**Hand-over after the customer visit: remote-controlled trench roller**

The customer runs a hire fleet and sells the same machines to contractors in its own colours. It wants a remote-controlled trench roller from us, 400 a year. Crews compact backfill in pipe trenches, where nobody may stand beside the machine. The soil is often wet clay, and the roller has to keep working when it sticks.

What they need:

- **Size:** at most 950 mm wide, 2,200 mm long and 1,500 mm high, to pass under trench struts. For tight trenches, crews want to make it at least 100 mm narrower on site with hand tools.
- **Operating mass:** 1,450 kg, the class they hire by.
- **Compaction:** at least 65 kN of vibrating force for deep fill, and a gentle setting of no more than 40 kN over pipes, changed from the remote.
- **Travel:** at least 2.4 km/h. It must climb a 35% ramp while vibrating, and stay put there with the engine off.
- **Turning:** inner radius of 1.6 m or less, without ploughing up the floor.
- **Uneven floor:** all drums keep pressing when the floor twists by 90 mm across the machine between front and rear.
- **Control:** from up to 20 m, and only by a driver who can see the machine. A stop on the machine must halt travel, vibration and engine together.
- **Handling:** one crane hook lowers it into the trench.
- **Supply:** site diesel, five hours of full work on a fill, and 12 V electrics to suit their starter packs.
- **Weather:** rain, mud and hosing down, from -10 to 40 °C.

**Cost:** they will sign at a price that leaves us a works cost of 16,000 euros. Tooling must pay for itself within the first year's 400 machines.

Choice of processes and suppliers is open.

The designer's answer:

## What the trench and the hook ask

- Weight: 1,450 × 9.81 = 14.2 kN, or 7.1 kN an axle.
- 35% ramp: 4.7 kN of slope and 0.7 kN of rolling drag (5%) make 5.4 kN. On drums of 262.5 mm radius that is 352 N m at each of four.
- Steering at a standstill, with a grip of 0.6: 0.6 × 7.1 × 0.85 / 4 = 0.9 kN m.
- On the hook: each half hangs out from the middle with 7.1 kN × 0.5 m = 3.6 kN m.

## Layout: two halves and four drums

| Question | Taken | Rejected, and why |
|---|---|---|
| Turning | Joint in the middle, 30° each way | Skid steering: even with axles only 560 apart, scrub takes 0.6 × 14.2 × 0.28 = 2.4 kN m. At the 950 width limit the drums' lever is about 0.24 m, so they need 10 kN of pull and grip gives 8.5 |
| What vibrates | A beam with its two drums, on rubber | The whole half: 725 kg moves instead of about 396, so amplitude falls from 1.5 to 0.8 mm and the engine is shaken too |
| Gentle setting | A weight that swings over when the shaft reverses | A slower shaft: force falls, but the stroke over the pipe stays 1.5 mm |
| Drum drive | A wheel motor inside each drum | Chains: the 36 mm between the drums holds a 25.4 beam, which leaves 5 a side |
| Remote | Infrared | Radio also works when the driver can't see the machine |
| Hoods | Vacuum-formed | Injection moulding: a mould at a guessed 250,000 euros adds 625 to each hood in the first year |

The engine and pumps fill the front half; tanks, battery, valves and controls fill the rear. Extension rings, each on six M12 bolts, bring the width from 640 to 850 over the drums. Pads knead the clay, and toothed scrapers run between their rows in both directions of travel.

## A joint that steers, twists and hangs

A GE 40 spherical bearing lets the halves steer and twist; pads stop the twist at 7°. It can't hold them level, so a link with two rod ends lies 148 mm above it. On the hook the link carries 3.6 / 0.148 = 24 kN, rounded up to 25 for the pieces round it. Its rod ends are good for 72 kN, and its 25 mm pins see 24,000 / (2 × 491) = 24 MPa in double shear. Bending across the spacers governs: 12,000 × 18.35 / 1,534 = 144 MPa, where tempered 42CrMo4 yields at about 750. The bearing's tongues push back with the same force, so the inner cheeks run down behind the joint plate.

Two 40/25 cylinders at 67 bar push with 8.4 kN and pull with 5.1 kN. That gives 1,890 N m straight ahead and about 1,650 at full lock, where the pushing arm shrinks to 84 mm. The need is 900.

## Shaking the drums, not the engine

Each exciter hangs 104 mm below its axle, which leaves the axle line to the wheel motors. Fixed weights give 0.43 kg m, and the swinging one adds or takes off 0.15. At 2,400 rpm, 0.58 × 251² = 36.6 kN each, or 73 kN for both. Reversed, they give about 36 kN together.

Fourteen rubber cushions of 53 N/mm carry each half on its beam. They sag 4 to 5 mm and tune the half to 7 to 8 Hz, far below the working 40 Hz. Heavy 25.4 mm seats steady the beam against rocking, since its exciter lies low.

The wheel motor's mounting face stands 240 from the machine's middle, near the wide drum's mid-width of 221, so its bearings see little tilt. It is rated at 420 N m against the ramp's 352.

## Sharing 14.6 kW

The two 11 cc vibration motors lie in series. At 9.8 N m each they need 2 × 9.8 × 2π / (11 cc × 0.85) = 132 bar. Losses bring that to an estimated 176 bar at the pump, below the 220 bar relief. Starting against the weights takes 0.58 × 9.81 = 5.7 N m.

That circuit draws about 9.8 kW. The ramp at 14 rpm takes 5.4 kN × 0.385 m/s = 2.1 kW at the drums, or about 3 at the engine with the charge pump. At the full 28 rpm the engine can't do both, so ramps are compacted at half speed.

## Materials for 400 machines

| Pieces | Material | Process | What it asks of the shape |
|---|---|---|---|
| Frames, beams, drums, scrapers | S355 | Plasma or laser, bent or rolled, welded | Flat blanks, holes drilled in jigs |
| 192 pads | S355 | Drop forging | 14° draft |
| Bulkheads, panels | S235, 6.35 | Laser, bent | 10 mm radii, 12 mm holes for M10 |
| Motor supports, exciter housings and covers | Ductile iron | Sand casting, machined | One core each |
| Exciter shafts, joint and link pins | 42CrMo4 | Turned, shafts ground | Seats cut in one holding |
| Hoods | ASA, 6 | Vacuum forming, routed | Draft, 16 mm edges |
| Fuel tank | HDPE, 5 | Rotational moulding | 20 mm radii |
| Valve block, controller case | Aluminium 6061-T6 | Milled | Straight bores and pockets |
| Hose guides, grommets | NBR | Laser-cut sheet | Flat |

Flat plate keeps tooling low. The pads spread their dies over 76,800 a year. Bought are the engine, pumps, motors, cylinders, bearings, cushions, valves, coolers and electrical units.

## Hoses and leads across a moving joint

Hoses and cables hang in loops beside the bearing, close to the steering axis, so steering bends them little. Eight hoses and a small drain line go down through a slot in each beam, inside the gap between the drums. The cylinder barrels swing on the front half, so their hoses stay on it, and the two steering lines that feed them cross in the same loops.

The stop button cuts the supply to every coil: the pump centres, the spring brakes close and the fuel is shut off. It stands outside, 680 above the ground on the bevelled right rear corner, as under the cockpit lid it would be out of reach in an emergency. There it passes the line of end and side by less than 2 mm, so a trench wall seldom strikes it. The controller's sockets face down, so water runs off.

## Putting it together and opening it again

1. Weld and paint the frames, beams, drums and oil tank.
2. Fit engine or tanks, then the beam from below, bulkhead, drums, scrapers and panels, and the stop button in the right rear panel.
3. Press in the bearing, bring the halves together, and fit pin, link and cylinders.
4. Fit the hoods last, on hinges, gas springs and rubber latches.

The console is unbolted to change the battery.

## Check against the brief

| Target | Verdict |
|---|---|
| 950 × 2,200 × 1,500 | Met: 850 × about 1,990 over screw heads × 1,317 |
| 100 mm narrower on site | Met: 736, as the scrapers still reach past the 640 mm drums |
| 1,450 kg | To be tested on the scales |
| Wet clay | To be tested |
| 65 kN or more, 40 kN or less | Met by calculation: 73 and 36 kN, chosen from the remote through a valve for each |
| 2.4 km/h | Met: 28 rpm gives 2.8 |
| 35% ramp, vibrating | Torque and power suffice at half speed by calculation; grip to be tested |
| Holding on the ramp | To be tested: needs 310 N m from each brake |
| 1.6 m inner radius | Met: 500 / tan 15° − 425 = 1,441 mm, or 1,546 without the rings; marks on the floor to be tested |
| 90 mm twist | Met with the rings on: 850 × sin 7° = 104 mm; missed without them: 640 × sin 7° = 78 mm. Bearing and stop pads must allow 8.5°, which gives 640 × sin 8.5° = 95 mm, but a GE 40 tilts only 7° and must give way to one that tilts further; room for hoses, link and cylinders at that angle is to be checked |
| 20 m, in sight | To be tested; the transmitter is rated for 20 m |
| One stop for everything | Met: the button on the right rear corner halts all three, and is in reach with the lid shut |
| One hook | To be tested: the link holds by calculation, but eye, bulkhead, its screws, the lock bar and the hanging angle are still to be proved |
| Five hours | To be tested: 28 L at about 4.6 L/h is 6 h |
| 12 V, diesel | Met |
| Weather | Missed above about 20 °C, where the cushions overheat; the rest to be tested |
| 16,000 euros, tooling paid in a year | Not costed; formed hoods, flat plate and bought hydraulics serve it, but parts, labour and tooling must be priced before release |

Trade-offs I accept, except where a change or a missing proof is named:

- The cushions may run about 60 K above the air at the strong setting; this wants measuring. In 40 °C air that makes 100 °C, and natural rubber lasts to about 80, which it reaches in 20 °C air already, so they need a rubber with less damping, though the frame will then shake more as the exciters run up.
- Each exciter bearing carries about 18 kN of vibration, and each wheel motor at least 10 kN from shaking its drum (109 kg × 92 m/s²). Their life is still to be proved: it must be worked out before release, and whichever falls short gives way to a larger size.
- The vibration motor clears the turning drum web by 6.4 mm, so a longer one must not be bought.
- The lock bar holds the halves straight for lifting, but is not meant to resist the steering cylinders. If it gives way, the halves can crush a hand or swing on the hook, so bar, pins, lugs and the 6.35 bulkheads that carry them must be worked out for 1,890 / 0.262 = 7.2 kN.

The model below doesn't show these changes yet. Next:

1. Lock bar: no release until it is worked out, as people could be hurt.
2. Cushions: no release until they are measured cool enough.
3. Joint bearing and stop pads: to be built into the trial machine, and the twist proved without rings before release.
4. Life of the exciter and wheel motor bearings, and the works cost: to be worked out before release.

design.py (build123d, millimetres) builds the pieces and their assembly, and ends with product, the parts list, where each made piece names the folder of its shop programs. Its other words: bodies: what moves as one, the first standing still; joins: how the copies of a body hold; joints: a tree, each at 0 in the pose drawn; stops: copies that meet at the end of a range; loops: pins that close a linkage; couples: gears, screws, belts and cables; rolls: how it runs on the floor; cables: drawn only; order: each copy with the way it comes from, and how far; show: about six seconds of the product at work; along: threaded on before the wire is fixed; yearly: how many are made in a year; spec: the ratings, loads, sizes and flows of such a product; drives: what moves each axis. Part 1 of 6:

FILE: design.py
"""Articulated remote-controlled trench roller, 1,450 kg, with padfoot extension rings.

X is forward, Y left, Z up; the origin lies on the ground under the central joint.
Each half is laid out with X running from the joint to its outer end, and the rear half is turned round.
"""
import collections
import functools
import math

from build123d import *


OPERATING_KG = 1450

# Stock plate
T2, T3, T5, T6, T8, T10, T13, T16, T19, T25, T38 = 1.52, 3.04, 4.76, 6.35, 7.94, 9.53, 12.7, 15.88, 19.05, 25.4, 38.1
PITCH = {3: 0.5, 4: 0.7, 5: 0.8, 6: 1, 8: 1.25, 10: 1.5, 12: 1.75, 14: 2, 16: 2, 20: 2.5}  # ISO 261 coarse
CLEAR = {3: 3.4, 4: 4.5, 5: 5.5, 6: 6.6, 8: 9, 10: 11, 12: 13.5, 14: 15.5, 16: 17.5, 20: 21}  # ISO 273
PANEL_CLEAR = 12  # ISO 273 coarse for M10, where bent plates meet the welded frame
PANEL_HOLE = 22.5  # IEC 60947-5-1
LEAD_IN = 0.8  # at the mouth of a fit

# Drums; heights run along the axle from the middle of the machine
AXLE_X, DRUM_R = 500, 262.5
SHELL_R, SHELL_T, DRUM_IN, DRUM_OUT, RING_OUT = 247, T13, 18, 320, 425
PAD_L, PAD_W, PAD_TAPER, PADS, PAD_STAGGER = 58, 46, 14, 12, 10
PAD_ROWS, RING_PAD_ROW = (73, 181, 291), 397
HUB_FACE, HUB_PILOT, HUB_PILOT_DEPTH, WHEEL_BOLT_R = 288, 60, 5, 50
DISC_R, DISC_BOLT_R, DISC_OVAL_R = 173, 155, 118
DISC_T, WEB_T, WHEEL_BOLT = T19, T16, 14
WEB_R, WEB_BORE_R, RING_BOLT_R = SHELL_R - SHELL_T, 136, 214
RING_FLANGE_AT, RING_FLANGE_BORE_R, HANDLE_AT, HANDLE_R, HAND_HOLE_R = 384, 197, 315, 150, 122
RING_BOLT_ANGLES = range(30, 360, 60)
DRUM_TURN = {("rear", 1): 67, ("rear", -1): 20, ("front", -1): 15, ("front", 1): 50}

# Centre beam, from the axle
BEAM_R, HOSE_SLOT_W, HOSE_SLOT_FROM, HOSE_PITCH = 240, 128, 60, 15
CUSHION_D, CUSHION_H, CUSHION_PLATE = 50, 30, 2.5  # 53 N/mm each in shear
CUSHIONS_OUT = [(275, 150), (335, 150), (207, 235), (267, 235)]
CUSHIONS_IN = [(-267, 165), (-267, 225), (-207, 235)]
SEAT_IN, SEAT_OUT, SEAT_TOP = -292, 436, 260  # the cushions' seats stand 20 from the joint plate and 25 under the deck
SEAT_FROM, SEAT_LOW, SEAT_ARCH_R, SEAT_T, WELD_LAND = 165, 124, 270, T25, 8
EAR_IN, EAR_OUT, EAR_LOW, EAR_TOP = SEAT_IN + WELD_LAND, SEAT_OUT - WELD_LAND, SEAT_LOW - WELD_LAND, SEAT_TOP - WELD_LAND
SUPPORT_BOLT_R, SUPPORT_ANGLES, DOWEL_ANGLES, DOWEL_D = 191, (-20, 15, 50, 120, 155, 190), (37.5, 142.5), 10
SUPPORT_FOOT_R, SUPPORT_FOOT, SUPPORT_WALL, SUPPORT_BASE_R, SUPPORT_HEAD_R, SUPPORT_HEAD = 208, 18, 12, 172, 96, 16
MOTOR_FACE, MOTOR_TAIL, MOTOR_D, MOTOR_FLANGE, MOTOR_FLAT, MOTOR_BOLT_R = 240, 128, 112, 14, 66, 71
MOTOR_ANGLES = range(-45, 270, 45)
MOTOR_PORTS = [(-22.5, 32), (22.5, 32), (0, 40)]  # A, B, brake
SUPPORT_H = MOTOR_FACE - T25 / 2

# Scrapers for the full width, with the rings on; their teeth and bolts lie behind the drums
SCRAPER_TILT, SCRAPER_APEX, SCRAPER_LEG, SCRAPER_TOOTH = 10, 306.5, 76, 29
SCRAPER_TEETH = [(T25 / 2 + T10, 45), (102, 152), (210, 262), (320, 368)]
SCRAPER_BOLTS = [(303, -34), (303, 34)]

# Exciter, along its shaft from the middle of the beam
EXCITER_DROP, EXCITER_BORE, EXCITER_FLANGE_R, EXCITER_FLANGE, EXCITER_BOLT_R = 104, 214, 127, 14, 117.5
FLANGE_REACH = 218  # from the axle: the flanges are cropped to leave 16 to the drum
HOUSING_ANGLES, COVER_ANGLES = ([270 + s * a for a in angles for s in (1, -1)] for angles in ((54, 110, 166), (42, 98, 154)))
CAP_ANGLES, CAP_NIPPLE, COVER_NIPPLE_R, COVER_NIPPLE_ANGLE, VENT_AT = range(0, 360, 60), (0, -14), 52, 315, (0, 85)
SHIELD_T, SMALL_SHIELD_R, LARGE_SHIELD_R = 0.3, 43.5, 52
SMALL_BEARING = dict(bore=50, od=90, t=24.75, b=23, c=19, roller=9.4, n=20, angle=15.996, lean=14.12, apex=-126.58, s=143.474)  # 32210
LARGE_BEARING = dict(bore=50, od=110, t=29.25, b=27, c=23, roller=14.1, n=15, angle=13.134, lean=11.177, apex=-187.496, s=206.35)  # 30310
SMALL_BACK, LARGE_BACK, HOUSING_END, LANTERN_END, SEAL_AT = -113.5, 109.25, -118, 166, 124
SHAFT_D, WEIGHTS_FROM, WEIGHTS_TO, CIRCLIP_AT, SHAFT_END = 60, -80, 80, 73, 149.5
WEIGHT_R, WEIGHT_HUB_R, UNBALANCE_T, BUSH_D, BUSH_L = 94.5, 44, 37.5, 65, 40
STOP_D, STOP_L, STOP_SHANK, STOP_R, STOP_ANGLE = 30, 37.5, (25, 36), 68, -22
KEY, KEY_AT, HUB_KEY, HUB_BORE, HUB_L = (18, 11, 100), -23, (6, 6, 14), 18, 17  # DIN 6885
SPACER_T, CAP_BOLT_R, CAP_THREAD, LANTERN_BOLT_R, LANTERN_THREAD, LANTERN_ANGLES = 2, 54, 17, 37, 20, (0, 90, 180, 270)
GEAR_MOTOR_PILOT, GEAR_MOTOR_HOLES = 36.5, [(x, y) for x in (-35.75, 35.75) for y in (32.5, -63.5)]  # European group 2 flange
GEAR_MOTOR_FACE = LANTERN_END + T13
GEAR_MOTOR_CC, GEAR_MOTOR_L = 11, 87

# Frames
BODY_Y, END_X, CORNER_X, CORNER_Y, FACE_X, SEAM_X, SEAM_GAP = 300, 990, 925, 235, 42, 257, 2
ARCH_R, SKIRT_Z, NOSE_Z, POST_LOW_Z, POST_TOP_Z, NOTCH_Z, NOSE_NOTCH = 292, 360, 432, 408, 1072, 556, (80, 497)
SILL = {"front": 628, "rear": 735}
SILL_GAP, SHOULDER_Z = 4, 858
SILL_LINE = {"front": [(832, 628), (782, 748), (500, 823), (SEAM_X, SHOULDER_Z)], "rear": [(532, 735), (413, SHOULDER_Z + 6), (SEAM_X, SHOULDER_Z + 6)]}
BEND_X, FLAT_Y, NOTCH_Y = {"front": 145, "rear": 176}, {"front": 197, "rear": 100}, {"front": 225, "rear": 215}
BROW = {"front": [(238, 1170), (212, 1240)], "rear": [(238, 1135), (150, 1236)]}  # the hood's opening round the bulkhead
PANEL_BEND_R = 10
DECK_Z = 548
DECK_TOP, FRAME_Y, END_PLATE_X = DECK_Z + T13, BODY_Y - T6 - T10, END_X - T6 - T10
PANEL_SCREWS = [(277, 810), (277, 605), (277, 504), (560, 600), (597, 600), (783, 440), (783, 415)]
POST_SCREWS = [(233, 806), (233, 600), (233, 462)]
NOSE_SCREWS = [(21, 555), (60, 555), (102, 455), (192, 455)]
REST_X, REST_Z, REST_PITCH = {"front": 184, "rear": 202}, 1050, 20
TAB_AT, TAB_Z, TAB_PITCH = {"front": 84, "rear": 150}, 597, 68  # along the bulkhead's cheek
SEAT_Y = T25 / 2 + SEAT_T
CHEEK_Y, CHEEK_ARCH_R = SEAT_Y + CUSHION_H, 288  # at the peak pull the seats land on the deck before a drum can touch a cheek

# Central joint
JOINT_Z, JOINT_PLATE_X, JOINT_PLATE_Y, JOINT_PLATE_Z = 370, 175, 95, 304
BALL = dict(bore=40, od=62, b=28, c=22, sphere=53)  # GE 40
BALL_TONGUE_TOP, BALL_TONGUE_R, PIN_TONGUE_Z, PIN_TONGUE_R = JOINT_Z + BALL["c"] / 2, 90, 316, 70
CLAMP_R, CLAMP_T, CLAMP_BOLT_R, CLAMP_ANGLES, COVER_T = 68, 12, 52, (45, 135, 225, 315), 8
STEER, OSCILLATE = 30, 7
LINK_L, LUG_W, LINK_SPACER, ROD_END_B, LINK_PIN_D = 142, 60, 7, 20, 25
LINK_Z = DECK_Z - T13 - LINK_SPACER - ROD_END_B / 2
EYE_X, EYE_Y, EYE_Z, EYE_B, EYE_WASHER, EYE_PIN_L = 198, 140, 499, 16, 2.5, 70
EYE_PLAY, EYE_SPIGOT_R, EYE_SPIGOT_HOLE = 0.3, 16, 34
EYE_RING_Z = EYE_Z - EYE_B / 2 - EYE_PLAY
CYLINDER_SHUT, CYLINDER_STROKE, BARREL_L = 306, 153, 255  # the ends of the stroke are the steering's stops
CYLINDER_PORTS, CYLINDER_PORT_Z, GLAND_PORT = (52, 74), 43, 222  # both on top and near the eye, where the barrel moves least
CYLINDER_WAY_AT, CYLINDER_WAY = (135, EYE_Y), (46, 66)
LOCK_Y, LOCK_X, LOCK_Z, LOCK_L, LOCK_LUG_W, LOCK_SLOT = 262, 118, 685, 196, 32, 4
EYE_TOP, EYE_BOLTS = 1317, [(y, z) for y in (-32, 32) for z in (1135, 1205)]

# Hoods
HOOD_WALL, HOOD_R, HOOD_DRAFT, HOOD_NOTCH, HOOD_BASE = 6, 16, 1, (232, 1078), 600
NOSE_LEAN, CORNER_LEAN = {"front": 7, "rear": 10}, {"front": 5, "rear": 8}
HINGE_X, HINGE_RISE, HINGE_Y, HINGE_W, HINGE_BOLT, HINGE_BOLT_AT = 986, 9, 153, 124, 31, 42
HINGE_NOTCH = (HINGE_W + 6, 22)
RECEIVER = {"front": (660, 1188), "rear": (620, 1185)}
GRILLE_OPENING, GRILLE_SCREWS = (175, 715, 1000), [(y, v) for y in (-197, 197) for v in (130, 250, 370)]
COCKPIT_DECK, COCKPIT_OPENING = ((690, 1040), (946, 972)), (55, 190, 135)  # the opening is measured down the deck from the lid's hinge
STEP = ((708, 1035), (672, RECEIVER["rear"][1]))  # the face of the receiver's seat, over the cockpit
LID_HINGE_X, LID_GAP, LID_HINGE_Y, LID_LEAF, LID_OPEN = 722, 4, 100, 30, 118.2
LID_LEAF_HOLES = [(22, 9), (22, 23)]
LID_CATCH_AT, LID_BUFFER_Z, LID_BUFFER = 44, 1112, (30, 10)
HOOK_POCKET, HOOK_DRAFT = (110, 48, 1248), 20  # length, half width, floor and slope of the room for the crane's hook behind the eye
RIDGE_FLANK = [(580, 105, 1176), (300, 205, 1216), (560, 66, 1222)]
STRIP_ENDS, STRIP_W, STRIP_SCREW = ((544, 1209), (284, 1242)), 26, 92
LATCH_Y, LATCH_Z, LATCH_REACH, LATCH_SCREWS = 252, 1000, 108, [(-11, -20), (11, -20)]
SPRING_STUD, SPRING_HOOD_X, SPRING_HOOD_RISE = {"front": (565, 640), "rear": (620, 640)}, 840, 111
SPRING_L, SPRING_STROKE, SPRING_RISE = 485, 200, 11

# Engine bay
MOUNT_H, BELL_BORE = 50, 256
CRANK_Z, FAN_Z, BELT_X, BELL_X, BELL_R, BELL_BOLT_R, COUPLING_BOLT_R = 775, 175, 200, 672, 150, 139, 90
BELL_ANGLES = range(30, 360, 60)
PUMP_X, GEAR_PUMP_X, SAE_B, SAE_A = BELL_X + T13, 850, (101.6, 146), (82.55, 106.4)  # pilot, bolt centres
GEAR_PUMP_CC, GEAR_PUMP_L = 12.5, 93
ENGINE_FEET = [(x, y) for x in (330, 620) for y in (-185, 185)]
ALTERNATOR_AT, STARTER_AT, SILENCER_AT, TAIL_PIPE = (-165, 150), (-152, 30), (705, 235), (890, 205)
CLEANER_BOLTS, SILENCER_BOLTS = [(400, 100), (500, 100)], [(618, -35), (618, 35)]
GUARD_X, GUARD_R, GUARD_BOLT_R = 180, 172, 164
RADIATOR_BOLTS = [(y, z) for y in (-90, 90) for z in (645, 1218)]
DUCT_Z, WING_TOP = (730, 1205), 965
COOLANT_STUBS = [(-60, 1130), (95, 770)]
BRACKET_Y = {1: 250, -1: 275}  # on the right, the bottle leaves the engine's oil filter room to unscrew
BRACKET_Z, FILTER_X, FILTER_PITCH, BOTTLE_X = 790, 475, 70, 410
DIVIDER_X, SPLICE_X, TUNNEL_Y = 720, 885, 132  # the suction hoses run between sump and engine feet

# Tank bay
FUEL_PLAN = [(228, -92), (228, -215), (262, -255), (738, -255), (738, -165), (520, -92)]
FUEL_H, FUEL_WALL, FUEL_R, FILLER_AT, SENDER_AT, STRAP_X, MAT_T = 435, 5, 20, (535, -175), (300, -165), 385, 3
OIL_PLAN = [(740, 165), (740, 250), (330, 250), (330, 95), (540, 95)]
OIL_H, OIL_EARS, OIL_FILTER_AT, BREATHER_AT, SUCTION_X = 335, [(310, 215), (310, 125), (660, 268)], (430, 172), (600, 195), 400
COOLER_AT, COOLER_Z, COOLER_SIZE = 105, 845, (150, 240)
BLOCK_X, BLOCK_L, BLOCK_Y, BLOCK_H, PORT_L = 660, 80, 95, 95, 14
VALVE_H, VALVE_PITCH, VALVE_P_Z, VALVE_T_Z, VALVE_BOLTS = 60, 34, 20, 40, [(x, y) for x in (10, 70) for y in (-85, 85)]
BATTERY_X, BATTERY = 852, (175, 278, 190)  # EN 50342 case L3
BATTERY_RODS = [BATTERY_X - 98, BATTERY_X + 98]
CONSOLE_X, CONSOLE_L, CONSOLE_Y, CONSOLE_Z, CONSOLE_FOOT = 840, 160, 200, 905, 38
CONSOLE_BOLTS = [(CONSOLE_X + x, y) for x in (-70, 70) for y in (-CONSOLE_Y - 24, CONSOLE_Y + 24)]
CONTROLS = {"Display": (810, -55), "Cable socket": (810, -112), "Key switch": (872, -110)}
BUTTON_Z = 680  # the stop button, outside on the right rear corner
CRADLE_AT, CRADLE_SCREW, CONTROLLER_Z, FUSE_Z, FUSE_SCREW = (840, 60), 50, 790, 800, 35
ISOLATOR_AT, JUNCTION_AT, JUNCTION_SCREW, JUNCTION_WAY = (830, 165), (820, -168), 36, (50, 12)
CASE, CASE_WALLS, CASE_FLOOR, BOARD, BOARD_T, BOARD_Y = (118, 200, 46), (8, 4), 12, (92, 112), 1.6, -25  # the board leaves 55 for its plugs and their wires
CASE_BLIND, GASKET_T, GASKET_FITTED = 8, 1.5, 1.25
CASE_SCREWS = [(x, y) for x in (-55, 55) for y in (-93, -31, 31, 93)]
BOARD_SCREWS = [(x, y) for x in (-41, 41) for y in (-51, 51)]
BOARD_POSTS = [(x, y + BOARD_Y) for x, y in BOARD_SCREWS]
BOARD_PLUGS, PLUG_SETBACK = {"J2": ("Harness", 7, 14), "J3": ("Valves", 5, -6.5), "J4": ("Cockpit", 3, -21)}, 9  # Micro-Fit 3.0: name, pins a row, first pin
PLUG_PEGS = [(x + u, BOARD[1] / 2 - PLUG_SETBACK + 4.32) for _, pins, x in BOARD_PLUGS.values() for u in ((2.16, 3 * pins - 5.14) if pins > 3 else (3,))]
SUPPLY_PLUG = (-35, 41.5)
SOCKET_X, SOCKET_Z, SOCKET_NECK, SOCKET_L = 20, 29, 14, 46

# Hoses and cables cross the joint in nested loops, which hang beside the ball, under the link and the cylinders
ROW_X, ROW_Z, LANE_Y = (148, 124, 100, 76), (610, 635, 660, 685), (39, 59, 80, 41)  # distance from the joint and height in the bays; lanes on each side
EXCITER_HOSE, GEAR_PUMP_SUCTION = 16, 29  # DN 10 from the gear pump through both motors to the cooler; 22 bore from the tank
CROSSINGS = {"exciter": (0, 3, 437, EXCITER_HOSE), "steering": (0, 1, 439, 10), "travel": (0, 2, 440, 16), "inner": (1, 0, 452, 12), "outer": (1, 2, 457, EXCITER_HOSE),
             "drain": (2, 0, 464, 10), "suction": (2, 1, 459, GEAR_PUMP_SUCTION), "small": (3, 0, 476, 8)}  # row, lane, bottom of the loop, diameter
BEAM_HOSE_Z, SMALL_LANE, CYLINDER_LANES, CYLINDER_HOSE_Z, PUMP_HOSE_Z = 577, 20, (86, 72), 585, 600
HOSE_WAY_AT, HOSE_WAY, GUIDE_T = (113, 61), (94, 62), 6
DRAIN_AT, DRAIN_Z = {"front": (925, -105), "rear": (915, 170)}, 25  # engine and hydraulic oil are drained under the overhangs
BEAM_WAY_X, BEAM_WAY, BEAM_ENTRY_Z, GUIDE_LAP = AXLE_X + 28, (196, 124), 515, 12

UP, DOWN = (Align.CENTER, Align.CENTER, Align.MIN), (Align.CENTER, Align.CENTER, Align.MAX)
X, Y, Z = Vector(1, 0, 0), Vector(0, 1, 0), Vector(0, 0, 1)
SIDES = (1, -1)
CUT = Mode.SUBTRACT


def tan(angle):
    return math.tan(math.radians(angle))


def polar(radius, angle):
    return radius * math.cos(math.radians(angle)), radius * math.sin(math.radians(angle))


def circle_of(radius, angles):
    return [polar(radius, a) for a in angles]


def mirrored(half):
    """An outline that is symmetric about the Y axis, from its right half."""
    return [*half, *[(-x, y) for x, y in reversed(half) if x]]


def at(point, way=Z, across=None):
    """A place with its Z along way."""
    return Location(Plane(Vector(point), x_dir=across, z_dir=Vector(way)))


def spot(place, point):
    return (place * Pos(*point)).position


def heading(place, way):
    return spot(place, way) - place.position


def half_section(profile):
    with BuildSketch(Plane.XZ) as section:
        Polygon(*profile, align=None)
    return section.sketch


def outline(points, radius=0):
    with BuildSketch() as sketch:
        Polygon(*points, align=None)
        if radius:
            fillet(sketch.vertices(), radius)
    return sketch.sketch


def circles(points, d, mode=CUT):
    """Round holes in the sketch that is being drawn."""
    with Locations(*points):
        Circle(d / 2, mode=mode)


def rod(start, way, d, length, mode=Mode.ADD):
    """A round boss, or a hole, in the piece that is being built."""
    with Locations(at(start, way)):
        Cylinder(d / 2, length, align=UP, mode=mode)


def drill(points, z, d, depth, way=-Z):
    """Holes from the face at height z."""
    with Locations(*[at((x, y, z), way) for x, y in points]):
        Cylinder(d / 2, depth, align=UP, mode=CUT)


def lead_in(point, way, d):
    """A chamfer at the mouth of a bore that goes in that way."""
    with Locations(at(point, way)):
        Cone(d / 2 + LEAD_IN, d / 2, LEAD_IN, align=UP, mode=CUT)


def block(xs, ys, zs, radius=0):
    with BuildPart() as box:
        with Locations((sum(xs) / 2, sum(ys) / 2, sum(zs) / 2)):
            Box(*(abs(b - a) for a, b in (xs, ys, zs)))
        if radius:
            fillet(box.edges(), radius)
    return box.part


def can(start, way, d, length, radius):
    """A cylinder with rounded edges."""
    with BuildPart() as body:
        rod(start, way, d, length)
        fillet(body.edges().filter_by(GeomType.CIRCLE), radius)
    return body.part


def pipe(points, d, radius):
    with BuildPart() as body:
        with BuildLine() as line:
            FilletPolyline(*points, radius=radius)
        with BuildSketch(Plane(points[0], z_dir=Vector(points[1]) - Vector(points[0]))):
            Circle(d / 2)
        sweep(path=line.wire())
    return body.part


def sleeve_profile(bore, d, length, edge=0.5):
    a, b = bore / 2, d / 2
    return [(a + edge, 0), (b - edge, 0), (b, edge), (b, length - edge), (b - edge, length), (a + edge, length), (a, length - edge), (a, edge)]


class Bends:
    """Parallel bends across the X of a blank. Legs are outside sizes; a positive angle folds toward the blank's +Z."""

    def __init__(self, thickness, radius, legs, angles):
        self.t, self.legs, self.angles = thickness, legs, angles
        self.radii = radius if isinstance(radius, list) else [radius] * len(angles)
        self.starts, self.lines, self.allowances, self.ks, self.faces = [0], [], [], [], [Location()]
        for leg, angle, r in zip(legs, angles, self.radii):
            k = 0.38 if r <= thickness else 0.43 if r <= 3 * thickness else 0.5
            allowance, setback = math.radians(abs(angle)) * (r + k * thickness), (r + thickness) * tan(abs(angle) / 2)
            begin = self.starts[-1] + leg - setback
            centre = Pos(begin, 0, thickness + r if angle > 0 else -r)
            self.faces.append(self.faces[-1] * centre * Rot(0, -angle, 0) * centre.inverse() * Pos(-allowance, 0, 0))
            self.starts.append(begin + allowance - setback)
            self.lines.append(begin + allowance / 2)
            self.allowances.append(allowance)
            self.ks.append(k)
        self.length = self.starts[-1] + legs[-1]

    def place(self, x, y, z=0):
        """Where a point of the blank lies once it is bent."""
        return self.faces[sum(x > line for line in self.lines)] * Pos(x, y, z)

    def fold(self, blank):
        edges = [-1, *[line + way * a / 2 for line, a in zip(self.lines, self.allowances) for way in (-1, 1)], self.length + 1]
        with BuildPart() as flat:
            extrude(blank, self.t, dir=Z)
        with BuildPart() as bent:
            for k, face in enumerate(self.faces):
                leg = flat.part.intersect(block(edges[2 * k:2 * k + 2], (-2000, 2000), (-1, self.t + 1)))
                add([solid.moved(face) for solid in leg.solids()])
                if k < len(self.angles):
                    end, up = edges[2 * k + 1], self.angles[k] > 0
                    hinge = Axis((end, 0, self.t + self.radii[k] if up else -self.radii[k]), -Y if up else Y)
                    for section in leg.faces().filter_by(Plane.YZ).filter_by(lambda f: abs(f.center().X - end) < 1e-4):
                        add(Solid.revolve(section, abs(self.angles[k]), hinge).moved(face))
        return bent.part


# ---------------------------------------------------------------- drums

def make_drum_shell():
    with BuildPart() as shell:
        Cylinder(SHELL_R, DRUM_OUT - DRUM_IN, align=UP)
        Hole(SHELL_R - SHELL_T)
    return shell.part


def make_ring_shell():
    with BuildPart() as shell:
        Cylinder(SHELL_R, RING_OUT - DRUM_OUT, align=UP)
        Hole(SHELL_R - SHELL_T)
    return shell.part


@functools.cache
def make_pad():
    """A forged foot, hollowed to the shell and crowned to the drum's diameter."""
    with BuildPart() as pad:
        with BuildSketch(Plane.XY.offset(-3)):
            RectangleRounded(PAD_L, PAD_W, 10)
        extrude(amount=22, taper=PAD_TAPER)
        with Locations((0, 0, -SHELL_R)):
            Cylinder(DRUM_R, 2 * PAD_W, rotation=(90, 0, 0), mode=Mode.INTERSECT)
            Cylinder(SHELL_R, 2 * PAD_W, rotation=(90, 0, 0), mode=CUT)
        fillet(pad.faces().sort_by(Axis.Z)[-1].edges(), 3)
    return pad.part


def make_drum_web():
    with BuildPart() as web:
        with BuildSketch():
            Circle(WEB_R)
            Circle(WEB_BORE_R, mode=CUT)
            with PolarLocations(202, 6):
                SlotOverall(110, 34, rotation=90, mode=CUT)  # lets dirt out
            circles(circle_of(DISC_BOLT_R, range(0, 360, 36)), 12)
            circles(circle_of(RING_BOLT_R, RING_BOLT_ANGLES), 12)
        extrude(amount=WEB_T)
    return web.part


def make_drive_disc():
    with BuildPart() as disc:
        with BuildSketch():
            Circle(DISC_R)
            with PolarLocations(DISC_OVAL_R, 7):
                SlotOverall(44, 28, rotation=90, mode=CUT)
            circles(circle_of(DISC_BOLT_R, range(0, 360, 36)), CLEAR[12])
            circles(circle_of(WHEEL_BOLT_R, range(0, 360, 72)), CLEAR[WHEEL_BOLT])
        extrude(amount=DISC_T)
        drill([(0, 0)], 0, HUB_PILOT, HUB_PILOT_DEPTH, Z)  # centres on the motor's hub
        lead_in((0, 0, 0), Z, HUB_PILOT)
    return disc.part


def make_ring_flange():
    """The extension ring's flange bows inward twice, as hand holds."""
    handles = circle_of(HANDLE_AT, (0, 180))
    with BuildSketch() as opening:
        Circle(RING_FLANGE_BORE_R)
        circles(handles, 2 * HANDLE_R)
        fillet(opening.vertices(), 40)
    with BuildPart() as flange:
        with BuildSketch():
            Circle(WEB_R)
            add(opening.sketch, mode=CUT)
            circles(handles, 2 * HAND_HOLE_R)
            circles(circle_of(RING_BOLT_R, RING_BOLT_ANGLES), CLEAR[12])
        extrude(amount=T10)
    return flange.part


RING_SPACER = sleeve_profile(CLEAR[12], 25, RING_FLANGE_AT - HUB_FACE)


def make_ring_spacer():
    """The ring's bolts clamp its flange to the drum's web through these"""
    with BuildPart() as spacer:
        revolve(half_section(RING_SPACER), Axis.Z)
    return spacer.part


# ---------------------------------------------------------------- beam, supports and scrapers

SCRAPER_ANGLES = (SCRAPER_TILT, 180 + SCRAPER_TILT)
BEAM_SUPPORT_HOLES = circle_of(SUPPORT_BOLT_R, [*SUPPORT_ANGLES, *(180 - a for a in SUPPORT_ANGLES)])
BEAM_EXCITER_HOLES = [(x, y - EXCITER_DROP) for x, y in circle_of(EXCITER_BOLT_R, HOUSING_ANGLES + COVER_ANGLES)]
BEAM_SCRAPER_HOLES = [tuple(spot(Rot(0, 0, a), p))[:2] for a in SCRAPER_ANGLES for p in SCRAPER_BOLTS]
BEAM_DOWELS = circle_of(SUPPORT_BOLT_R, DOWEL_ANGLES)


def beam_blank():
    with BuildSketch() as blank:
        Circle(BEAM_R)
        add(outline([(0, -20), (333, 0), (316, EAR_LOW), (EAR_OUT, EAR_LOW), (EAR_OUT, EAR_TOP), (0, EAR_TOP)], 12))
        add(outline([(0, 215), (-180, EAR_TOP), (EAR_IN, EAR_TOP), (EAR_IN, EAR_LOW), (-255, 32), (-333, 0), (-313, -114), (0, -90)], 12))
        with Locations((0, HOSE_SLOT_FROM + 150)):
            RectangleRounded(HOSE_SLOT_W, 300, 15, mode=CUT)
    return blank.sketch


def make_centre_beam():
    with BuildPart() as beam:
        extrude(beam_blank(), T25, dir=Z)
        drill([(0, -EXCITER_DROP)], T25, EXCITER_BORE, T25)
        for z, way in ((0, Z), (T25, -Z)):
            lead_in((0, -EXCITER_DROP, z), way, EXCITER_BORE)
        drill(BEAM_SUPPORT_HOLES, T25, 12, T25)
        drill(BEAM_EXCITER_HOLES, T25, 10, T25)
        drill(BEAM_DOWELS, T25, DOWEL_D, T25)
        drill(BEAM_SCRAPER_HOLES, T25, CLEAR[12], T25)
    return beam.part


def cushion_seat(end, cushions):
    """Welded to each face of the beam's ears. The seats' weight steadies the beam against rocking, as its exciter lies below the axle"""
    start = math.copysign(SEAT_FROM, end)
    with BuildPart() as seat:
        with BuildSketch() as blank:
            with Locations(((start + end) / 2, (SEAT_LOW + SEAT_TOP) / 2)):
                Rectangle(abs(end - start), SEAT_TOP - SEAT_LOW)
            Circle(SEAT_ARCH_R, mode=CUT)
            fillet(blank.vertices(), 12)
        extrude(amount=SEAT_T)
        drill(cushions, SEAT_T, 10, SEAT_T)
    return seat.part


def make_inner_cushion_seat():
    return cushion_seat(SEAT_IN, CUSHIONS_IN)


def make_outer_cushion_seat():
    return cushion_seat(SEAT_OUT, CUSHIONS_OUT)


SUPPORT_NECK, SUPPORT_SWEEP = SUPPORT_H - SUPPORT_HEAD, 240
DOWEL_SEAT, DOWEL_SLOT_L = 11, 12
DOWEL_HOLE_AT, DOWEL_SLOT_AT = BEAM_DOWELS
SUPPORT_SKIN = [(SUPPORT_FOOT_R, 0), (SUPPORT_FOOT_R - 1, SUPPORT_FOOT), (SUPPORT_BASE_R, SUPPORT_FOOT), (SUPPORT_HEAD_R, SUPPORT_NECK + 4), (SUPPORT_HEAD_R - 1, SUPPORT_H)]


def support_section(inside, stock=0):
    """The outside of the bell, closed by points on the inside; stock stands on foot and head."""
    (foot_r, _), (head_r, top) = SUPPORT_SKIN[0], SUPPORT_SKIN[-1]
    skin = [(foot_r + stock / SUPPORT_FOOT, -stock), *SUPPORT_SKIN[1:-1], (head_r, top + stock)]
    with BuildSketch(Plane.XZ.rotated((0, 0, 90 - SUPPORT_SWEEP / 2))) as section:
        Polygon(*skin, *inside, align=None)
        fillet(section.vertices().filter_by(lambda v: round(v.X) in (SUPPORT_BASE_R, SUPPORT_HEAD_R - SUPPORT_WALL)), 6)
    return section.sketch


def support_casting(stock=0):
    """A bell that is open below, where the exciter passes."""
    top, base_r, neck_r = SUPPORT_H + stock, SUPPORT_BASE_R - SUPPORT_WALL + 2, SUPPORT_HEAD_R - SUPPORT_WALL
    with BuildPart() as head:
        revolve(support_section([(0, top), (0, -stock)], stock), Axis.Z)
        add(block((-150, 150), (-MOTOR_FLAT, 150), (SUPPORT_NECK, top)), mode=Mode.INTERSECT)
        Hole(MOTOR_D / 2 - stock, 2 * top)
    with BuildPart() as casting:
        revolve(support_section([(neck_r - 10, top), (neck_r - 10, SUPPORT_NECK), (neck_r, SUPPORT_NECK), (base_r + stock * (base_r - neck_r) / SUPPORT_NECK, -stock)], stock), Axis.Z, SUPPORT_SWEEP)
        add(head.part)
    return casting.part


def dowel_slot():
    with BuildSketch() as slot:
        with Locations(DOWEL_SLOT_AT):
            SlotOverall(DOWEL_SLOT_L, DOWEL_D)
    return slot.sketch


def make_motor_support():
    """One dowel locates it in a round hole; the other clocks it in a slot that points at the first. Both are blind, so the dowels can't work out"""
    with BuildPart() as support:
        add(support_casting())
        drill(circle_of(SUPPORT_BOLT_R, SUPPORT_ANGLES), SUPPORT_FOOT, CLEAR[12], SUPPORT_FOOT)
        drill([DOWEL_HOLE_AT], 0, DOWEL_D, DOWEL_SEAT, Z)
        extrude(dowel_slot(), DOWEL_SEAT, dir=Z, mode=CUT)
        drill(circle_of(MOTOR_BOLT_R, MOTOR_ANGLES), SUPPORT_H, 10, SUPPORT_HEAD)
        lead_in((0, 0, SUPPORT_H), -Z, MOTOR_D)
    return support.part


SCRAPER = Bends(T8, 15, [SCRAPER_LEG, SCRAPER_LEG], [90])


def scraper_blank():
    """Teeth on both edges run in the lanes between the pads, so it scrapes either way."""
    with BuildSketch() as blank:
        add(outline([(x, y) for x, y in ((0, SCRAPER_TEETH[0][0]), (SCRAPER.length, SCRAPER_TEETH[0][0]), (SCRAPER.length, SCRAPER_TEETH[-1][1]), (0, SCRAPER_TEETH[-1][1]))]))
        for (_, a), (b, _) in zip(SCRAPER_TEETH, SCRAPER_TEETH[1:]):
            with Locations((0, (a + b) / 2), (SCRAPER.length, (a + b) / 2)):
                RectangleRounded(2 * SCRAPER_TOOTH, b - a, 5, mode=CUT)
    return blank.sketch


def make_scraper_blade():
    return SCRAPER.fold(scraper_blank())


def make_scraper_foot():
    with BuildPart() as foot:
        with BuildSketch():
            with Locations((290, 0)):
                RectangleRounded(70, 102, 6)
            with Locations(*SCRAPER_BOLTS):
                SlotCenterToCenter(6, CLEAR[12], mode=CUT)  # sets the 5 mm gap to the shell
        extrude(amount=T10)
    return foot.part


# ---------------------------------------------------------------- exciter

FLANGE_AT = T25 / 2
SPIGOT_R, SPIGOT_END, FLANGE_BACK = EXCITER_BORE / 2 - 0.07, T25 / 2 - 6, T25 / 2 + EXCITER_FLANGE
SMALL_SEAT_R, LARGE_SEAT_R = ((bearing["od"] - 0.03) / 2 for bearing in (SMALL_BEARING, LARGE_BEARING))  # N7: the load turns round the cups
# Both bells are drawn with +Z away from the beam: the machined face side, the cast outside, the cast inside and the bore.
BELL_FACE = [(SPIGOT_R - 1, SPIGOT_END), (SPIGOT_R, SPIGOT_END + 1), (SPIGOT_R, FLANGE_AT), (EXCITER_FLANGE_R - 1, FLANGE_AT), (EXCITER_FLANGE_R, FLANGE_AT + 1)]
BELL_BACK = [(EXCITER_FLANGE_R, FLANGE_BACK), (109, FLANGE_BACK)]
HOUSING_SKIN = [(107, 90), (100, 97), (70, 97), (65, 102), (65, -HOUSING_END - 1), (64, -HOUSING_END)]
HOUSING_BORE = [(46, -HOUSING_END), (SMALL_SEAT_R, -HOUSING_END - 1), (SMALL_SEAT_R, 87), (47, 85)]
COVER_SKIN = [(107, 88), (100, 95), (74, 95), (69, 100), (68, 114), (46, 127), (46, LANTERN_END - 0.5), (45.5, LANTERN_END)]
COVER_BORE = [(27, LANTERN_END), (26, LANTERN_END - 1), (26, SEAL_AT), (20, SEAL_AT), (20, 121), (36, 121), (36, 113), (48, 113), (48, LARGE_BACK),
              (LARGE_SEAT_R, LARGE_BACK), (LARGE_SEAT_R, 84), (56, 83)]


def bell_room(floor):
    return [(93, floor), (97, floor - 4), (99.5, SPIGOT_END)]


def drum_room():
    """Crops the bell that is being built to what may lie inside the drum."""
    with Locations((0, EXCITER_DROP)):
        Cylinder(FLANGE_REACH, 4 * LANTERN_END, mode=Mode.INTERSECT)


def cover_nipple_seat():
    """On the cover's cone; the hole opens behind the large bearing."""
    (r, z), (inner_r, inner_z) = COVER_SKIN[4:6]
    return Rot(0, 0, COVER_NIPPLE_ANGLE) * at((COVER_NIPPLE_R, 0, z + (inner_z - z) * (r - COVER_NIPPLE_R) / (r - inner_r)), (inner_z - z, 0, r - inner_r), Y)


VENT_SEAT, BELL_WALL = Pos(*VENT_AT, HOUSING_SKIN[1][1]), 13


def make_exciter_housing():
    with BuildPart() as housing:
        revolve(half_section(BELL_FACE + BELL_BACK + HOUSING_SKIN + HOUSING_BORE + bell_room(HOUSING_BORE[-1][1])), Axis.Z)
        drum_room()
        drill(circle_of(EXCITER_BOLT_R, HOUSING_ANGLES), FLANGE_BACK, CLEAR[10], EXCITER_FLANGE)
        drill(circle_of(CAP_BOLT_R, CAP_ANGLES), -HOUSING_END, 8, CAP_THREAD)
        rod(VENT_SEAT.position, -Z, 6, BELL_WALL, CUT)
    return housing.part


def make_exciter_cover():
    seat = cover_nipple_seat()
    with BuildPart() as cover:
        revolve(half_section(BELL_FACE + BELL_BACK + COVER_SKIN + COVER_BORE + bell_room(COVER_BORE[-1][1])), Axis.Z)
        drum_room()
        drill(circle_of(EXCITER_BOLT_R, COVER_ANGLES), FLANGE_BACK, CLEAR[10], EXCITER_FLANGE)
        drill(circle_of(LANTERN_BOLT_R, LANTERN_ANGLES), LANTERN_END, 8, LANTERN_THREAD)
        rod(seat.position, heading(seat, -Z), 6, BELL_WALL + 1, CUT)
    return cover.part


CAP_T, CAP_SPIGOT = 7, SMALL_BACK - SPACER_T - HOUSING_END
BEARING_COVER = [(0, 0), (40, 0), (40, -CAP_SPIGOT), (44.45, -CAP_SPIGOT), (44.95, 0.5 - CAP_SPIGOT), (44.95, 0), (62, 0), (63, 1), (63, CAP_T - 1), (62, CAP_T), (0, CAP_T)]


def make_bearing_cover():
    with BuildPart() as cover:
        revolve(half_section(BEARING_COVER), Axis.Z)
        drill(circle_of(CAP_BOLT_R, CAP_ANGLES), CAP_T, CLEAR[8], CAP_T)
        drill([CAP_NIPPLE], CAP_T, 6, CAP_T)
    return cover.part


SPACER_RING = [(40, 0), (44.8, 0), (44.8, SPACER_T), (40, SPACER_T)]


def make_spacer_ring():
    """Its thickness sets the bearings' preload."""
    with BuildPart() as ring:
        revolve(half_section(SPACER_RING), Axis.Z)
    return ring.part


COLLAR_AT, BODY_END, NUT_AT = SMALL_BACK + SMALL_BEARING["t"] + SHIELD_T, WEIGHTS_TO - SHIELD_T, WEIGHTS_TO + LARGE_BEARING["b"]
HUB_AT = SHAFT_END - HUB_L
JOURNAL_R, BODY_R, SEAL_SEAT_R, HUB_SEAT_R = 25.015, SHAFT_D / 2 - 0.04, 17.5, HUB_BORE / 2 + 0.015  # bearing seats n5
SHAFT_PROFILE = [(0, -112), (24, -112), (JOURNAL_R, -111), (JOURNAL_R, COLLAR_AT), (32.5, COLLAR_AT), (33, COLLAR_AT + 0.5), (33, WEIGHTS_FROM - 0.5), (32.5, WEIGHTS_FROM), (BODY_R, WEIGHTS_FROM),
                 (BODY_R, BODY_END - 0.5), (BODY_R - 0.5, BODY_END), (JOURNAL_R, BODY_END), (JOURNAL_R, NUT_AT - 1.5), (24, NUT_AT - 0.5), (22.5, NUT_AT - 0.5),
                 (22.5, 119), (21.5, 120), (SEAL_SEAT_R, 120), (SEAL_SEAT_R, HUB_AT - 1), (16.5, HUB_AT), (HUB_SEAT_R, HUB_AT), (HUB_SEAT_R, SHAFT_END - 0.5), (HUB_BORE / 2 - 0.5, SHAFT_END), (0, SHAFT_END)]
CIRCLIP_GROOVE = (57, 2.15)  # DIN 471
SHAFT_THREAD, THREAD_RELIEF = (45, 1.5, 120), (42.7, 2.15, NUT_AT + 1.25)  # diameter, pitch or width, place
KEYWAYS = [(KEY, KEY_AT, SHAFT_D / 2 - 7), (HUB_KEY, HUB_AT + HUB_L / 2, HUB_BORE / 2 - 3.5), ((6.2, 6, 22), NUT_AT + 7, 19.7)]  # key, middle, floor; the last takes the tab washer's tongue


def key_seat(key, middle, floor):
    return at((0, -floor, middle), -Y, Z)


def keyway_plan(key):
    """P9, so that the key sits tight."""
    with BuildSketch() as plan:
        SlotOverall(key[2], key[0] - 0.03)
    return plan.sketch


def make_exciter_shaft():
    with BuildPart() as shaft:
        revolve(half_section(SHAFT_PROFILE), Axis.Z)
        for d, width, z in ((*CIRCLIP_GROOVE, CIRCLIP_AT), THREAD_RELIEF):
            revolve(half_section([(d / 2, z), (SHAFT_D, z), (SHAFT_D, z + width), (d / 2, z + width)]), Axis.Z, mode=CUT)
        with Locations(at((0, 0, SHAFT_END), -Z), Pos(0, 0, SHAFT_PROFILE[0][1])):
            Cone(4 * tan(30), 0, 4, align=UP, mode=CUT)  # centres to grind between
        for key, middle, floor in KEYWAYS:
            extrude(key_seat(key, middle, floor) * keyway_plan(key), key[1], mode=CUT)
    return shaft.part


STOP_AT = polar(STOP_R, STOP_ANGLE)
STOP_HALF = math.degrees(math.asin(STOP_D / 2 / STOP_R))
KEYWAY_TOP, BUSH_SEAT_D = SHAFT_D / 2 + 4.4, BUSH_D - 0.04


def weight_blank(first, last):
    """A hub, and a sector between two angles."""
    with BuildSketch() as blank:
        Circle(WEIGHT_R)
        Polygon((0, 0), *circle_of(2 * WEIGHT_R, (first, (3 * first + last) / 4, (first + 3 * last) / 4, last)), align=None, mode=Mode.INTERSECT)
        Circle(WEIGHT_HUB_R)
        fillet(blank.vertices().filter_by(lambda v: min(abs(v.X * math.sin(math.radians(a)) - v.Y * math.cos(math.radians(a))) for a in (first, last)) < 0.01), 4)
    return blank.sketch


UNBALANCE_SECTOR = (-205, 0)
TRANSFER_SECTOR = (STOP_ANGLE + STOP_HALF - 180, STOP_ANGLE - STOP_HALF)


def make_unbalance():
    """Three, with the stop pin, give 0.43 kg m. They are faced, so that the stack leaves the transfer weight its end play."""
    with BuildPart() as weight:
        extrude(weight_blank(*UNBALANCE_SECTOR), UNBALANCE_T, dir=Z)
        drill([(0, 0)], UNBALANCE_T, SHAFT_D, UNBALANCE_T)
        drill([STOP_AT], UNBALANCE_T, STOP_SHANK[0], UNBALANCE_T)
        lead_in((*STOP_AT, UNBALANCE_T), -Z, STOP_SHANK[0])
        for z, way in ((0, Z), (UNBALANCE_T, -Z)):
            lead_in((0, 0, z), way, SHAFT_D)
        add(block((-KEY[0] / 2, KEY[0] / 2), (-KEYWAY_TOP, 0), (0, UNBALANCE_T)), mode=CUT)
    return weight.part


def make_transfer_weight():
    """0.15 kg m, which add to the unbalance one way round and take from it the other: 73 and 36 kN from both exciters at 40 Hz."""
    with BuildPart() as weight:
        extrude(weight_blank(*TRANSFER_SECTOR), T38, dir=Z)
        drill([(0, 0)], T38, BUSH_SEAT_D, T38)
        lead_in((0, 0, T38), -Z, BUSH_SEAT_D)
    return weight.part


STOP_SEAT_R = STOP_SHANK[0] / 2 + 0.025
STOP_PIN = [(0, -STOP_SHANK[1]), (STOP_SEAT_R - 0.5, -STOP_SHANK[1]), (STOP_SEAT_R, 1.5 - STOP_SHANK[1]), (STOP_SEAT_R, 0), (STOP_D / 2, 0), (STOP_D / 2, STOP_L - 1), (STOP_D / 2 - 1, STOP_L), (0, STOP_L)]


def make_stop_pin():
    """Pressed into the last unbalance as far as its shoulder."""
    with BuildPart() as pin:
        revolve(half_section(STOP_PIN), Axis.Z)
    return pin.part


FLANGE_SIZE, FLANGE_MIDDLE, FLANGE_SPIGOT, FLANGE_COUNTERBORE = (92, 120), -14, (51.95, 3), (14, 8.5)


def make_motor_flange():
    with BuildPart() as flange:
        with BuildSketch():
            with Locations((0, FLANGE_MIDDLE)):
                RectangleRounded(*FLANGE_SIZE, 10)
        extrude(amount=T13)
        rod((0, 0, 0), -Z, *FLANGE_SPIGOT)
        Hole(GEAR_MOTOR_PILOT / 2)
        drill(GEAR_MOTOR_HOLES, T13, 8, T13)
        with Locations(*[(x, y, T13) for x, y in circle_of(LANTERN_BOLT_R, LANTERN_ANGLES)]):
            CounterBoreHole(CLEAR[8] / 2, FLANGE_COUNTERBORE[0] / 2, FLANGE_COUNTERBORE[1])
    return flange.part


# ---------------------------------------------------------------- welded frames

def cheek_face(half, side=1):
    """The bulkhead's slanted cheek: X runs outward along it from the bend at the flat, Z is its outward normal."""
    way = Vector(BEND_X[half] - FACE_X, side * (BODY_Y - FLAT_Y[half]), 0).normalized()
    return (FACE_X, side * FLAT_Y[half], 0), way, Vector(-abs(way.Y), side * way.X, 0)


def on_cheek(half, side, along, z, out=0):
    """A place on the cheek, with Y upright."""
    start, way, normal = cheek_face(half, side)
    return at(Vector(start) + way * along + Z * z + normal * out, normal, Z.cross(normal))

def cheek_along(half, y):
    return (y - FLAT_Y[half]) / cheek_face(half)[1].Y


def deck_blank(half):
    start, way, normal = cheek_face(half)
    inner = Vector(start) - normal * T6
    knee = inner + way * ((FACE_X + T6 + 1 - inner.X) / way.X)
    shoulder = inner + way * ((FRAME_Y - inner.Y) / way.Y)
    side = [(knee.X, knee.Y - 5), (knee.X + 5 * way.X, knee.Y + 5 * way.Y), (shoulder.X, FRAME_Y), (905, FRAME_Y), (964, 225), (END_PLATE_X, 225), (END_PLATE_X, 78), (END_PLATE_X - 14, 78)]
    with BuildSketch() as blank:
        Polygon(*[(x, -y) for x, y in side], *reversed(side), align=None)
        for s in SIDES:
            with Locations((HOSE_WAY_AT[0], s * HOSE_WAY_AT[1])):
                RectangleRounded(*HOSE_WAY, 8, mode=CUT)  # the hoses' way to the joint
        with Locations((BEAM_WAY_X, 0)):
            RectangleRounded(*BEAM_WAY, 15, mode=CUT)  # the hoses' way to the beam
        circles([(EYE_X, EYE_Y), (EYE_X, -EYE_Y)], EYE_SPIGOT_HOLE)
        circles([DRAIN_AT[half]], PANEL_HOLE)
    return blank.sketch


def bracket_bolts(x, side, length):
    return [(x + way * (length / 2 - 18), side * (BRACKET_Y[side] - 28)) for way in SIDES]


def block_bolts(x):
    return [(x + BLOCK_L / 2, side * (BLOCK_Y + 12)) for side in SIDES]


FILTER_BRACKET_L, BOTTLE_BRACKET_L = 200, 80
SPLICE_BOLTS = [(SPLICE_X, -62), (SPLICE_X, 62)]
STRAP_BOLTS = [(STRAP_X, FUEL_PLAN[0][1] + 17), (STRAP_X, FUEL_PLAN[2][1] - 17)]


def make_front_deck():
    with BuildPart() as deck:
        with BuildSketch():
            add(deck_blank("front"))
            circles([(LINK_L, 0)], 34)  # for the link's pin
            with Locations(*[(CYLINDER_WAY_AT[0], s * CYLINDER_WAY_AT[1]) for s in SIDES]):
                RectangleRounded(*CYLINDER_WAY, 12, mode=CUT)  # the cylinders' ports swing in these
            circles([TAIL_PIPE], 52)
            circles(ENGINE_FEET, CLEAR[10])
            circles(block_bolts(DIVIDER_X) + SPLICE_BOLTS + bracket_bolts(FILTER_X, 1, FILTER_BRACKET_L) + bracket_bolts(BOTTLE_X, -1, BOTTLE_BRACKET_L), 8)
        extrude(amount=T13)
    return deck.part


def make_rear_deck():
    with BuildPart() as deck:
        with BuildSketch():
            add(deck_blank("rear"))
            circles(block_bolts(BLOCK_X) + STRAP_BOLTS + OIL_EARS + CONSOLE_BOLTS + [(x, 0) for x in BATTERY_RODS], 8)
        extrude(amount=T13)
    return deck.part


def make_side_frame():
    with BuildPart() as frame:
        with BuildSketch():
            add(outline([(205, 438), (205, 835), (302, 835), (302, 662), (660, 662), (700, 622), (905, 622), (905, 525), (806, 525), (806, 390), (600, 390), (400, 438)], 10))
            circles([(AXLE_X, DRUM_R)], 2 * ARCH_R + 10)
            circles(PANEL_SCREWS + POST_SCREWS, 10)
            circles(SPRING_STUD.values(), 8)
        extrude(amount=T10)
    return frame.part


def hinge_bolts(half):
    return [(HINGE_Y + way * HINGE_BOLT, SILL[half] + HINGE_RISE - HINGE_BOLT_AT) for way in SIDES]


def end_plate(half):
    with BuildPart() as plate:
        with BuildSketch():
            add(outline(mirrored([(225, NOSE_Z), (225, SILL[half] - SILL_GAP)]), 5))
            with Locations((0, 468)):
                SlotOverall(80, 40, mode=CUT)  # tie-down eye
            circles([(s * y, z) for y, z in NOSE_SCREWS for s in SIDES], 10)
            circles([(s * y, z) for y, z in hinge_bolts(half) for s in SIDES], CLEAR[8])
        extrude(amount=T10)
    return plate.part


def make_front_end_plate():
    return end_plate("front")


def make_rear_end_plate():
    return end_plate("rear")


def make_joint_plate():
    with BuildPart() as plate:
        extrude(outline(mirrored([(JOINT_PLATE_Y + 8, JOINT_PLATE_Z), (JOINT_PLATE_Y + 8, 440), (CHEEK_Y + 24, 465), (CHEEK_Y + 24, DECK_Z)]), 4), T13, dir=Z)
    return plate.part


def cheek(corners, cushions):
    with BuildPart() as plate:
        with BuildSketch():
            Polygon(*corners, align=None)
            circles([(AXLE_X, DRUM_R)], 2 * CHEEK_ARCH_R)
            circles([(AXLE_X + x, DRUM_R + z) for x, z in cushions], CLEAR[10])
        extrude(amount=T13)
    return plate.part


def make_inner_cheek():
    """It backs the joint plate down to the tongues, which push with 25 kN when the machine hangs by its eye."""
    return cheek([(JOINT_PLATE_X + T13, JOINT_PLATE_Z), (400, JOINT_PLATE_Z), (400, DECK_Z), (JOINT_PLATE_X + T13, DECK_Z)], CUSHIONS_IN)


def make_outer_cheek():
    return cheek([(645, 380), (925, 380), (END_PLATE_X, 440), (END_PLATE_X, DECK_Z - 14), (END_PLATE_X - 14, DECK_Z), (645, DECK_Z)], CUSHIONS_OUT)


def make_bulkhead_tab():
    with BuildPart() as tab:
        with BuildSketch():
            with Locations((0, 30)):
                RectangleRounded(TAB_PITCH + 28, 60, 3)
            circles([(s * TAB_PITCH / 2, TAB_Z - DECK_TOP) for s in SIDES], 10)
        extrude(amount=T10)
    return tab.part


def tongue_blank(radius):
    """From the joint plate to a round end about the steering axis."""
    reach, slant = math.hypot(JOINT_PLATE_X, JOINT_PLATE_Y), math.atan2(JOINT_PLATE_Y, JOINT_PLATE_X)
    x, y = polar(radius, math.degrees(slant + math.acos(radius / reach)))
    with BuildSketch() as blank:
        with BuildLine():
            Polyline((x, -y), (JOINT_PLATE_X, -JOINT_PLATE_Y), (JOINT_PLATE_X, JOINT_PLATE_Y), (x, y))
            ThreePointArc((x, y), (-radius, 0), (x, -y))
        make_face()
    return blank.sketch


BALL_SHOULDER_D, BALL_SEAT_D = 55, BALL["od"] - 0.04


def make_ball_tongue():
    with BuildPart() as tongue:
        extrude(tongue_blank(BALL_TONGUE_R), T25, dir=Z)
        with Locations((0, 0, T25)):
            CounterBoreHole(BALL_SHOULDER_D / 2, BALL_SEAT_D / 2, BALL["c"])
        drill(circle_of(CLAMP_BOLT_R, CLAMP_ANGLES), T25, 16, T25)
        lead_in((0, 0, T25), -Z, BALL_SEAT_D)
    return tongue.part


def make_pin_tongue():
    with BuildPart() as tongue:
        extrude(tongue_blank(PIN_TONGUE_R), T25, dir=Z)
        Hole(BALL["bore"] / 2)
        lead_in((0, 0, 0), Z, BALL["bore"])
    return tongue.part


# The pad's outer edge meets the upper tongue at the end of the oscillation
STOP_PAD = (40, 24)
STOP_PAD_Y = ((JOINT_Z - PIN_TONGUE_Z - T25 - T6) * math.cos(math.radians(OSCILLATE)) - (JOINT_Z - BALL_TONGUE_TOP + T25)) / math.sin(math.radians(OSCILLATE))


def make_stop_pad():
    with BuildPart() as pad:
        with BuildSketch():
            RectangleRounded(*STOP_PAD, 4)
        extrude(amount=T6)
    return pad.part


def link_lug(length):
    with BuildPart() as lug:
        with BuildSketch():
            Circle(LUG_W / 2)
            Rectangle(length, LUG_W, align=(Align.MIN, Align.CENTER))
            Circle(LINK_PIN_D / 2, mode=CUT)
        extrude(amount=T13)
    return lug.part


def make_long_link_lug():
    return link_lug(JOINT_PLATE_X)


def make_short_link_lug():
    return link_lug(JOINT_PLATE_X - LINK_L)


# ---------------------------------------------------------------- central joint

PIN_TOP, PIN_HEAD = JOINT_Z + BALL["b"] / 2 - 1 - PIN_TONGUE_Z, 8
JOINT_PIN = [(0, -PIN_HEAD), (31, -PIN_HEAD), (32, 1 - PIN_HEAD), (32, -0.5), (31.5, 0), (20.02, 0), (20.02, T25 - 1), (19.985, T25), (19.985, PIN_TOP - 1), (19, PIN_TOP), (0, PIN_TOP)]
JOINT_PIN_THREAD = 32
JOINT_SPACER = sleeve_profile(40.2, 46, JOINT_Z - BALL["b"] / 2 - PIN_TONGUE_Z - T25)
JOINT_WASHER = sleeve_profile(17, 46, 14)
CLAMP_RING = sleeve_profile(57, 2 * CLAMP_R, CLAMP_T, 1)
JOINT_COVER = [(0, 22), (24, 22), (28, 18), (28, 0), (CLAMP_R - 1, 0), (CLAMP_R, 1), (CLAMP_R, COVER_T - 1), (CLAMP_R - 1, COVER_T), (37, COVER_T), (37, 18), (30, 30), (16, 36), (0, 36)]
LINK_SLEEVE = sleeve_profile(LINK_PIN_D + 0.2, 29, LINK_SPACER - 0.2, 0.3)
LINK_GRIP, LINK_GROOVE = 2 * (T13 + LINK_SPACER) + ROD_END_B, (23.9, 1.3)  # DIN 471
LINK_PIN_R, LINK_PIN_L = LINK_PIN_D / 2 - 0.02, LINK_GRIP + 5.6
LINK_PIN = [(0, -LINK_PIN_L), (LINK_PIN_R - 0.6, -LINK_PIN_L), (LINK_PIN_R, 1.2 - LINK_PIN_L), (LINK_PIN_R, 0), (16, 0), (16, 4), (15, 5), (0, 5)]
LINK_CLIP_AT = -LINK_GRIP - 0.2 - LINK_GROOVE[1]
EYE_SPACER_L, EYE_SHOULDER = EYE_PIN_L - EYE_B - EYE_PLAY, DECK_Z - EYE_Z - EYE_B / 2
EYE_SPACER = [(10.5, 0), (12, 0), (12, 4), (22, 18), (22, EYE_SHOULDER - 1), (21, EYE_SHOULDER), (EYE_SPIGOT_R, EYE_SHOULDER), (EYE_SPIGOT_R, EYE_SPACER_L - 0.5), (EYE_SPIGOT_R - 0.5, EYE_SPACER_L),
              (10.5, EYE_SPACER_L), (10, EYE_SPACER_L - 0.5), (10, 0.5)]
EYE_RING = sleeve_profile(16.2, 24, EYE_WASHER, 0.3)


def make_joint_pin():
    with BuildPart() as pin:
        revolve(half_section(JOINT_PIN), Axis.Z)
        drill([(0, 0)], PIN_TOP, 16, JOINT_PIN_THREAD)
    return pin.part


def make_joint_spacer():
    with BuildPart() as spacer:
        revolve(half_section(JOINT_SPACER), Axis.Z)
    return spacer.part


def make_joint_washer():
    with BuildPart() as washer:
        revolve(half_section(JOINT_WASHER), Axis.Z)
    return washer.part


def make_clamp_ring():
    with BuildPart() as ring:
        revolve(half_section(CLAMP_RING), Axis.Z)
        drill(circle_of(CLAMP_BOLT_R, CLAMP_ANGLES), CLAMP_T, CLEAR[16], CLAMP_T)
    return ring.part


def make_joint_cover():
    with BuildPart() as cover:
        revolve(half_section(JOINT_COVER), Axis.Z)
        drill(circle_of(CLAMP_BOLT_R, CLAMP_ANGLES), COVER_T, CLEAR[16], COVER_T)
    return cover.part


def make_link_spacer():
    with BuildPart() as spacer:
        revolve(half_section(LINK_SLEEVE), Axis.Z)
    return spacer.part


def make_link_pin():
    """In double shear, with its plain shank through both lugs"""
    d, width = LINK_GROOVE
    with BuildPart() as pin:
        revolve(half_section(LINK_PIN), Axis.Z)
        revolve(half_section([(d / 2, LINK_CLIP_AT), (LINK_PIN_D, LINK_CLIP_AT), (LINK_PIN_D, LINK_CLIP_AT + width), (d / 2, LINK_CLIP_AT + width)]), Axis.Z, mode=CUT)
    return pin.part


def make_cylinder_spacer():
    """Welded under the deck on a pin of the frame's jig, it takes the cylinder's 400 N m of bending off the pin. Its spigot passes the deck and carries the pin's head,
    so the plate's thickness has no part in the ball's end play"""
    with BuildPart() as spacer:
        revolve(half_section(EYE_SPACER), Axis.Z)
    return spacer.part


def make_eye_ring():
    """The nut draws it against the pin's shoulder with 80 N m; the ball keeps 0.3 of end play, so the spacer's nose isn't pressed."""
    with BuildPart() as ring:
        revolve(half_section(EYE_RING), Axis.Z)
    return ring.part


def make_lifting_eye():
    crown = EYE_TOP - 48
    with BuildPart() as eye:
        with BuildSketch():
            add(outline(mirrored([(56, 1108), (56, crown - 30), (46, crown + 10)]), 8))
            circles([(0, crown)], 96, Mode.ADD)
            circles([(0, crown)], 52)
            circles(EYE_BOLTS, CLEAR[12])
        extrude(amount=T16)
    return eye.part
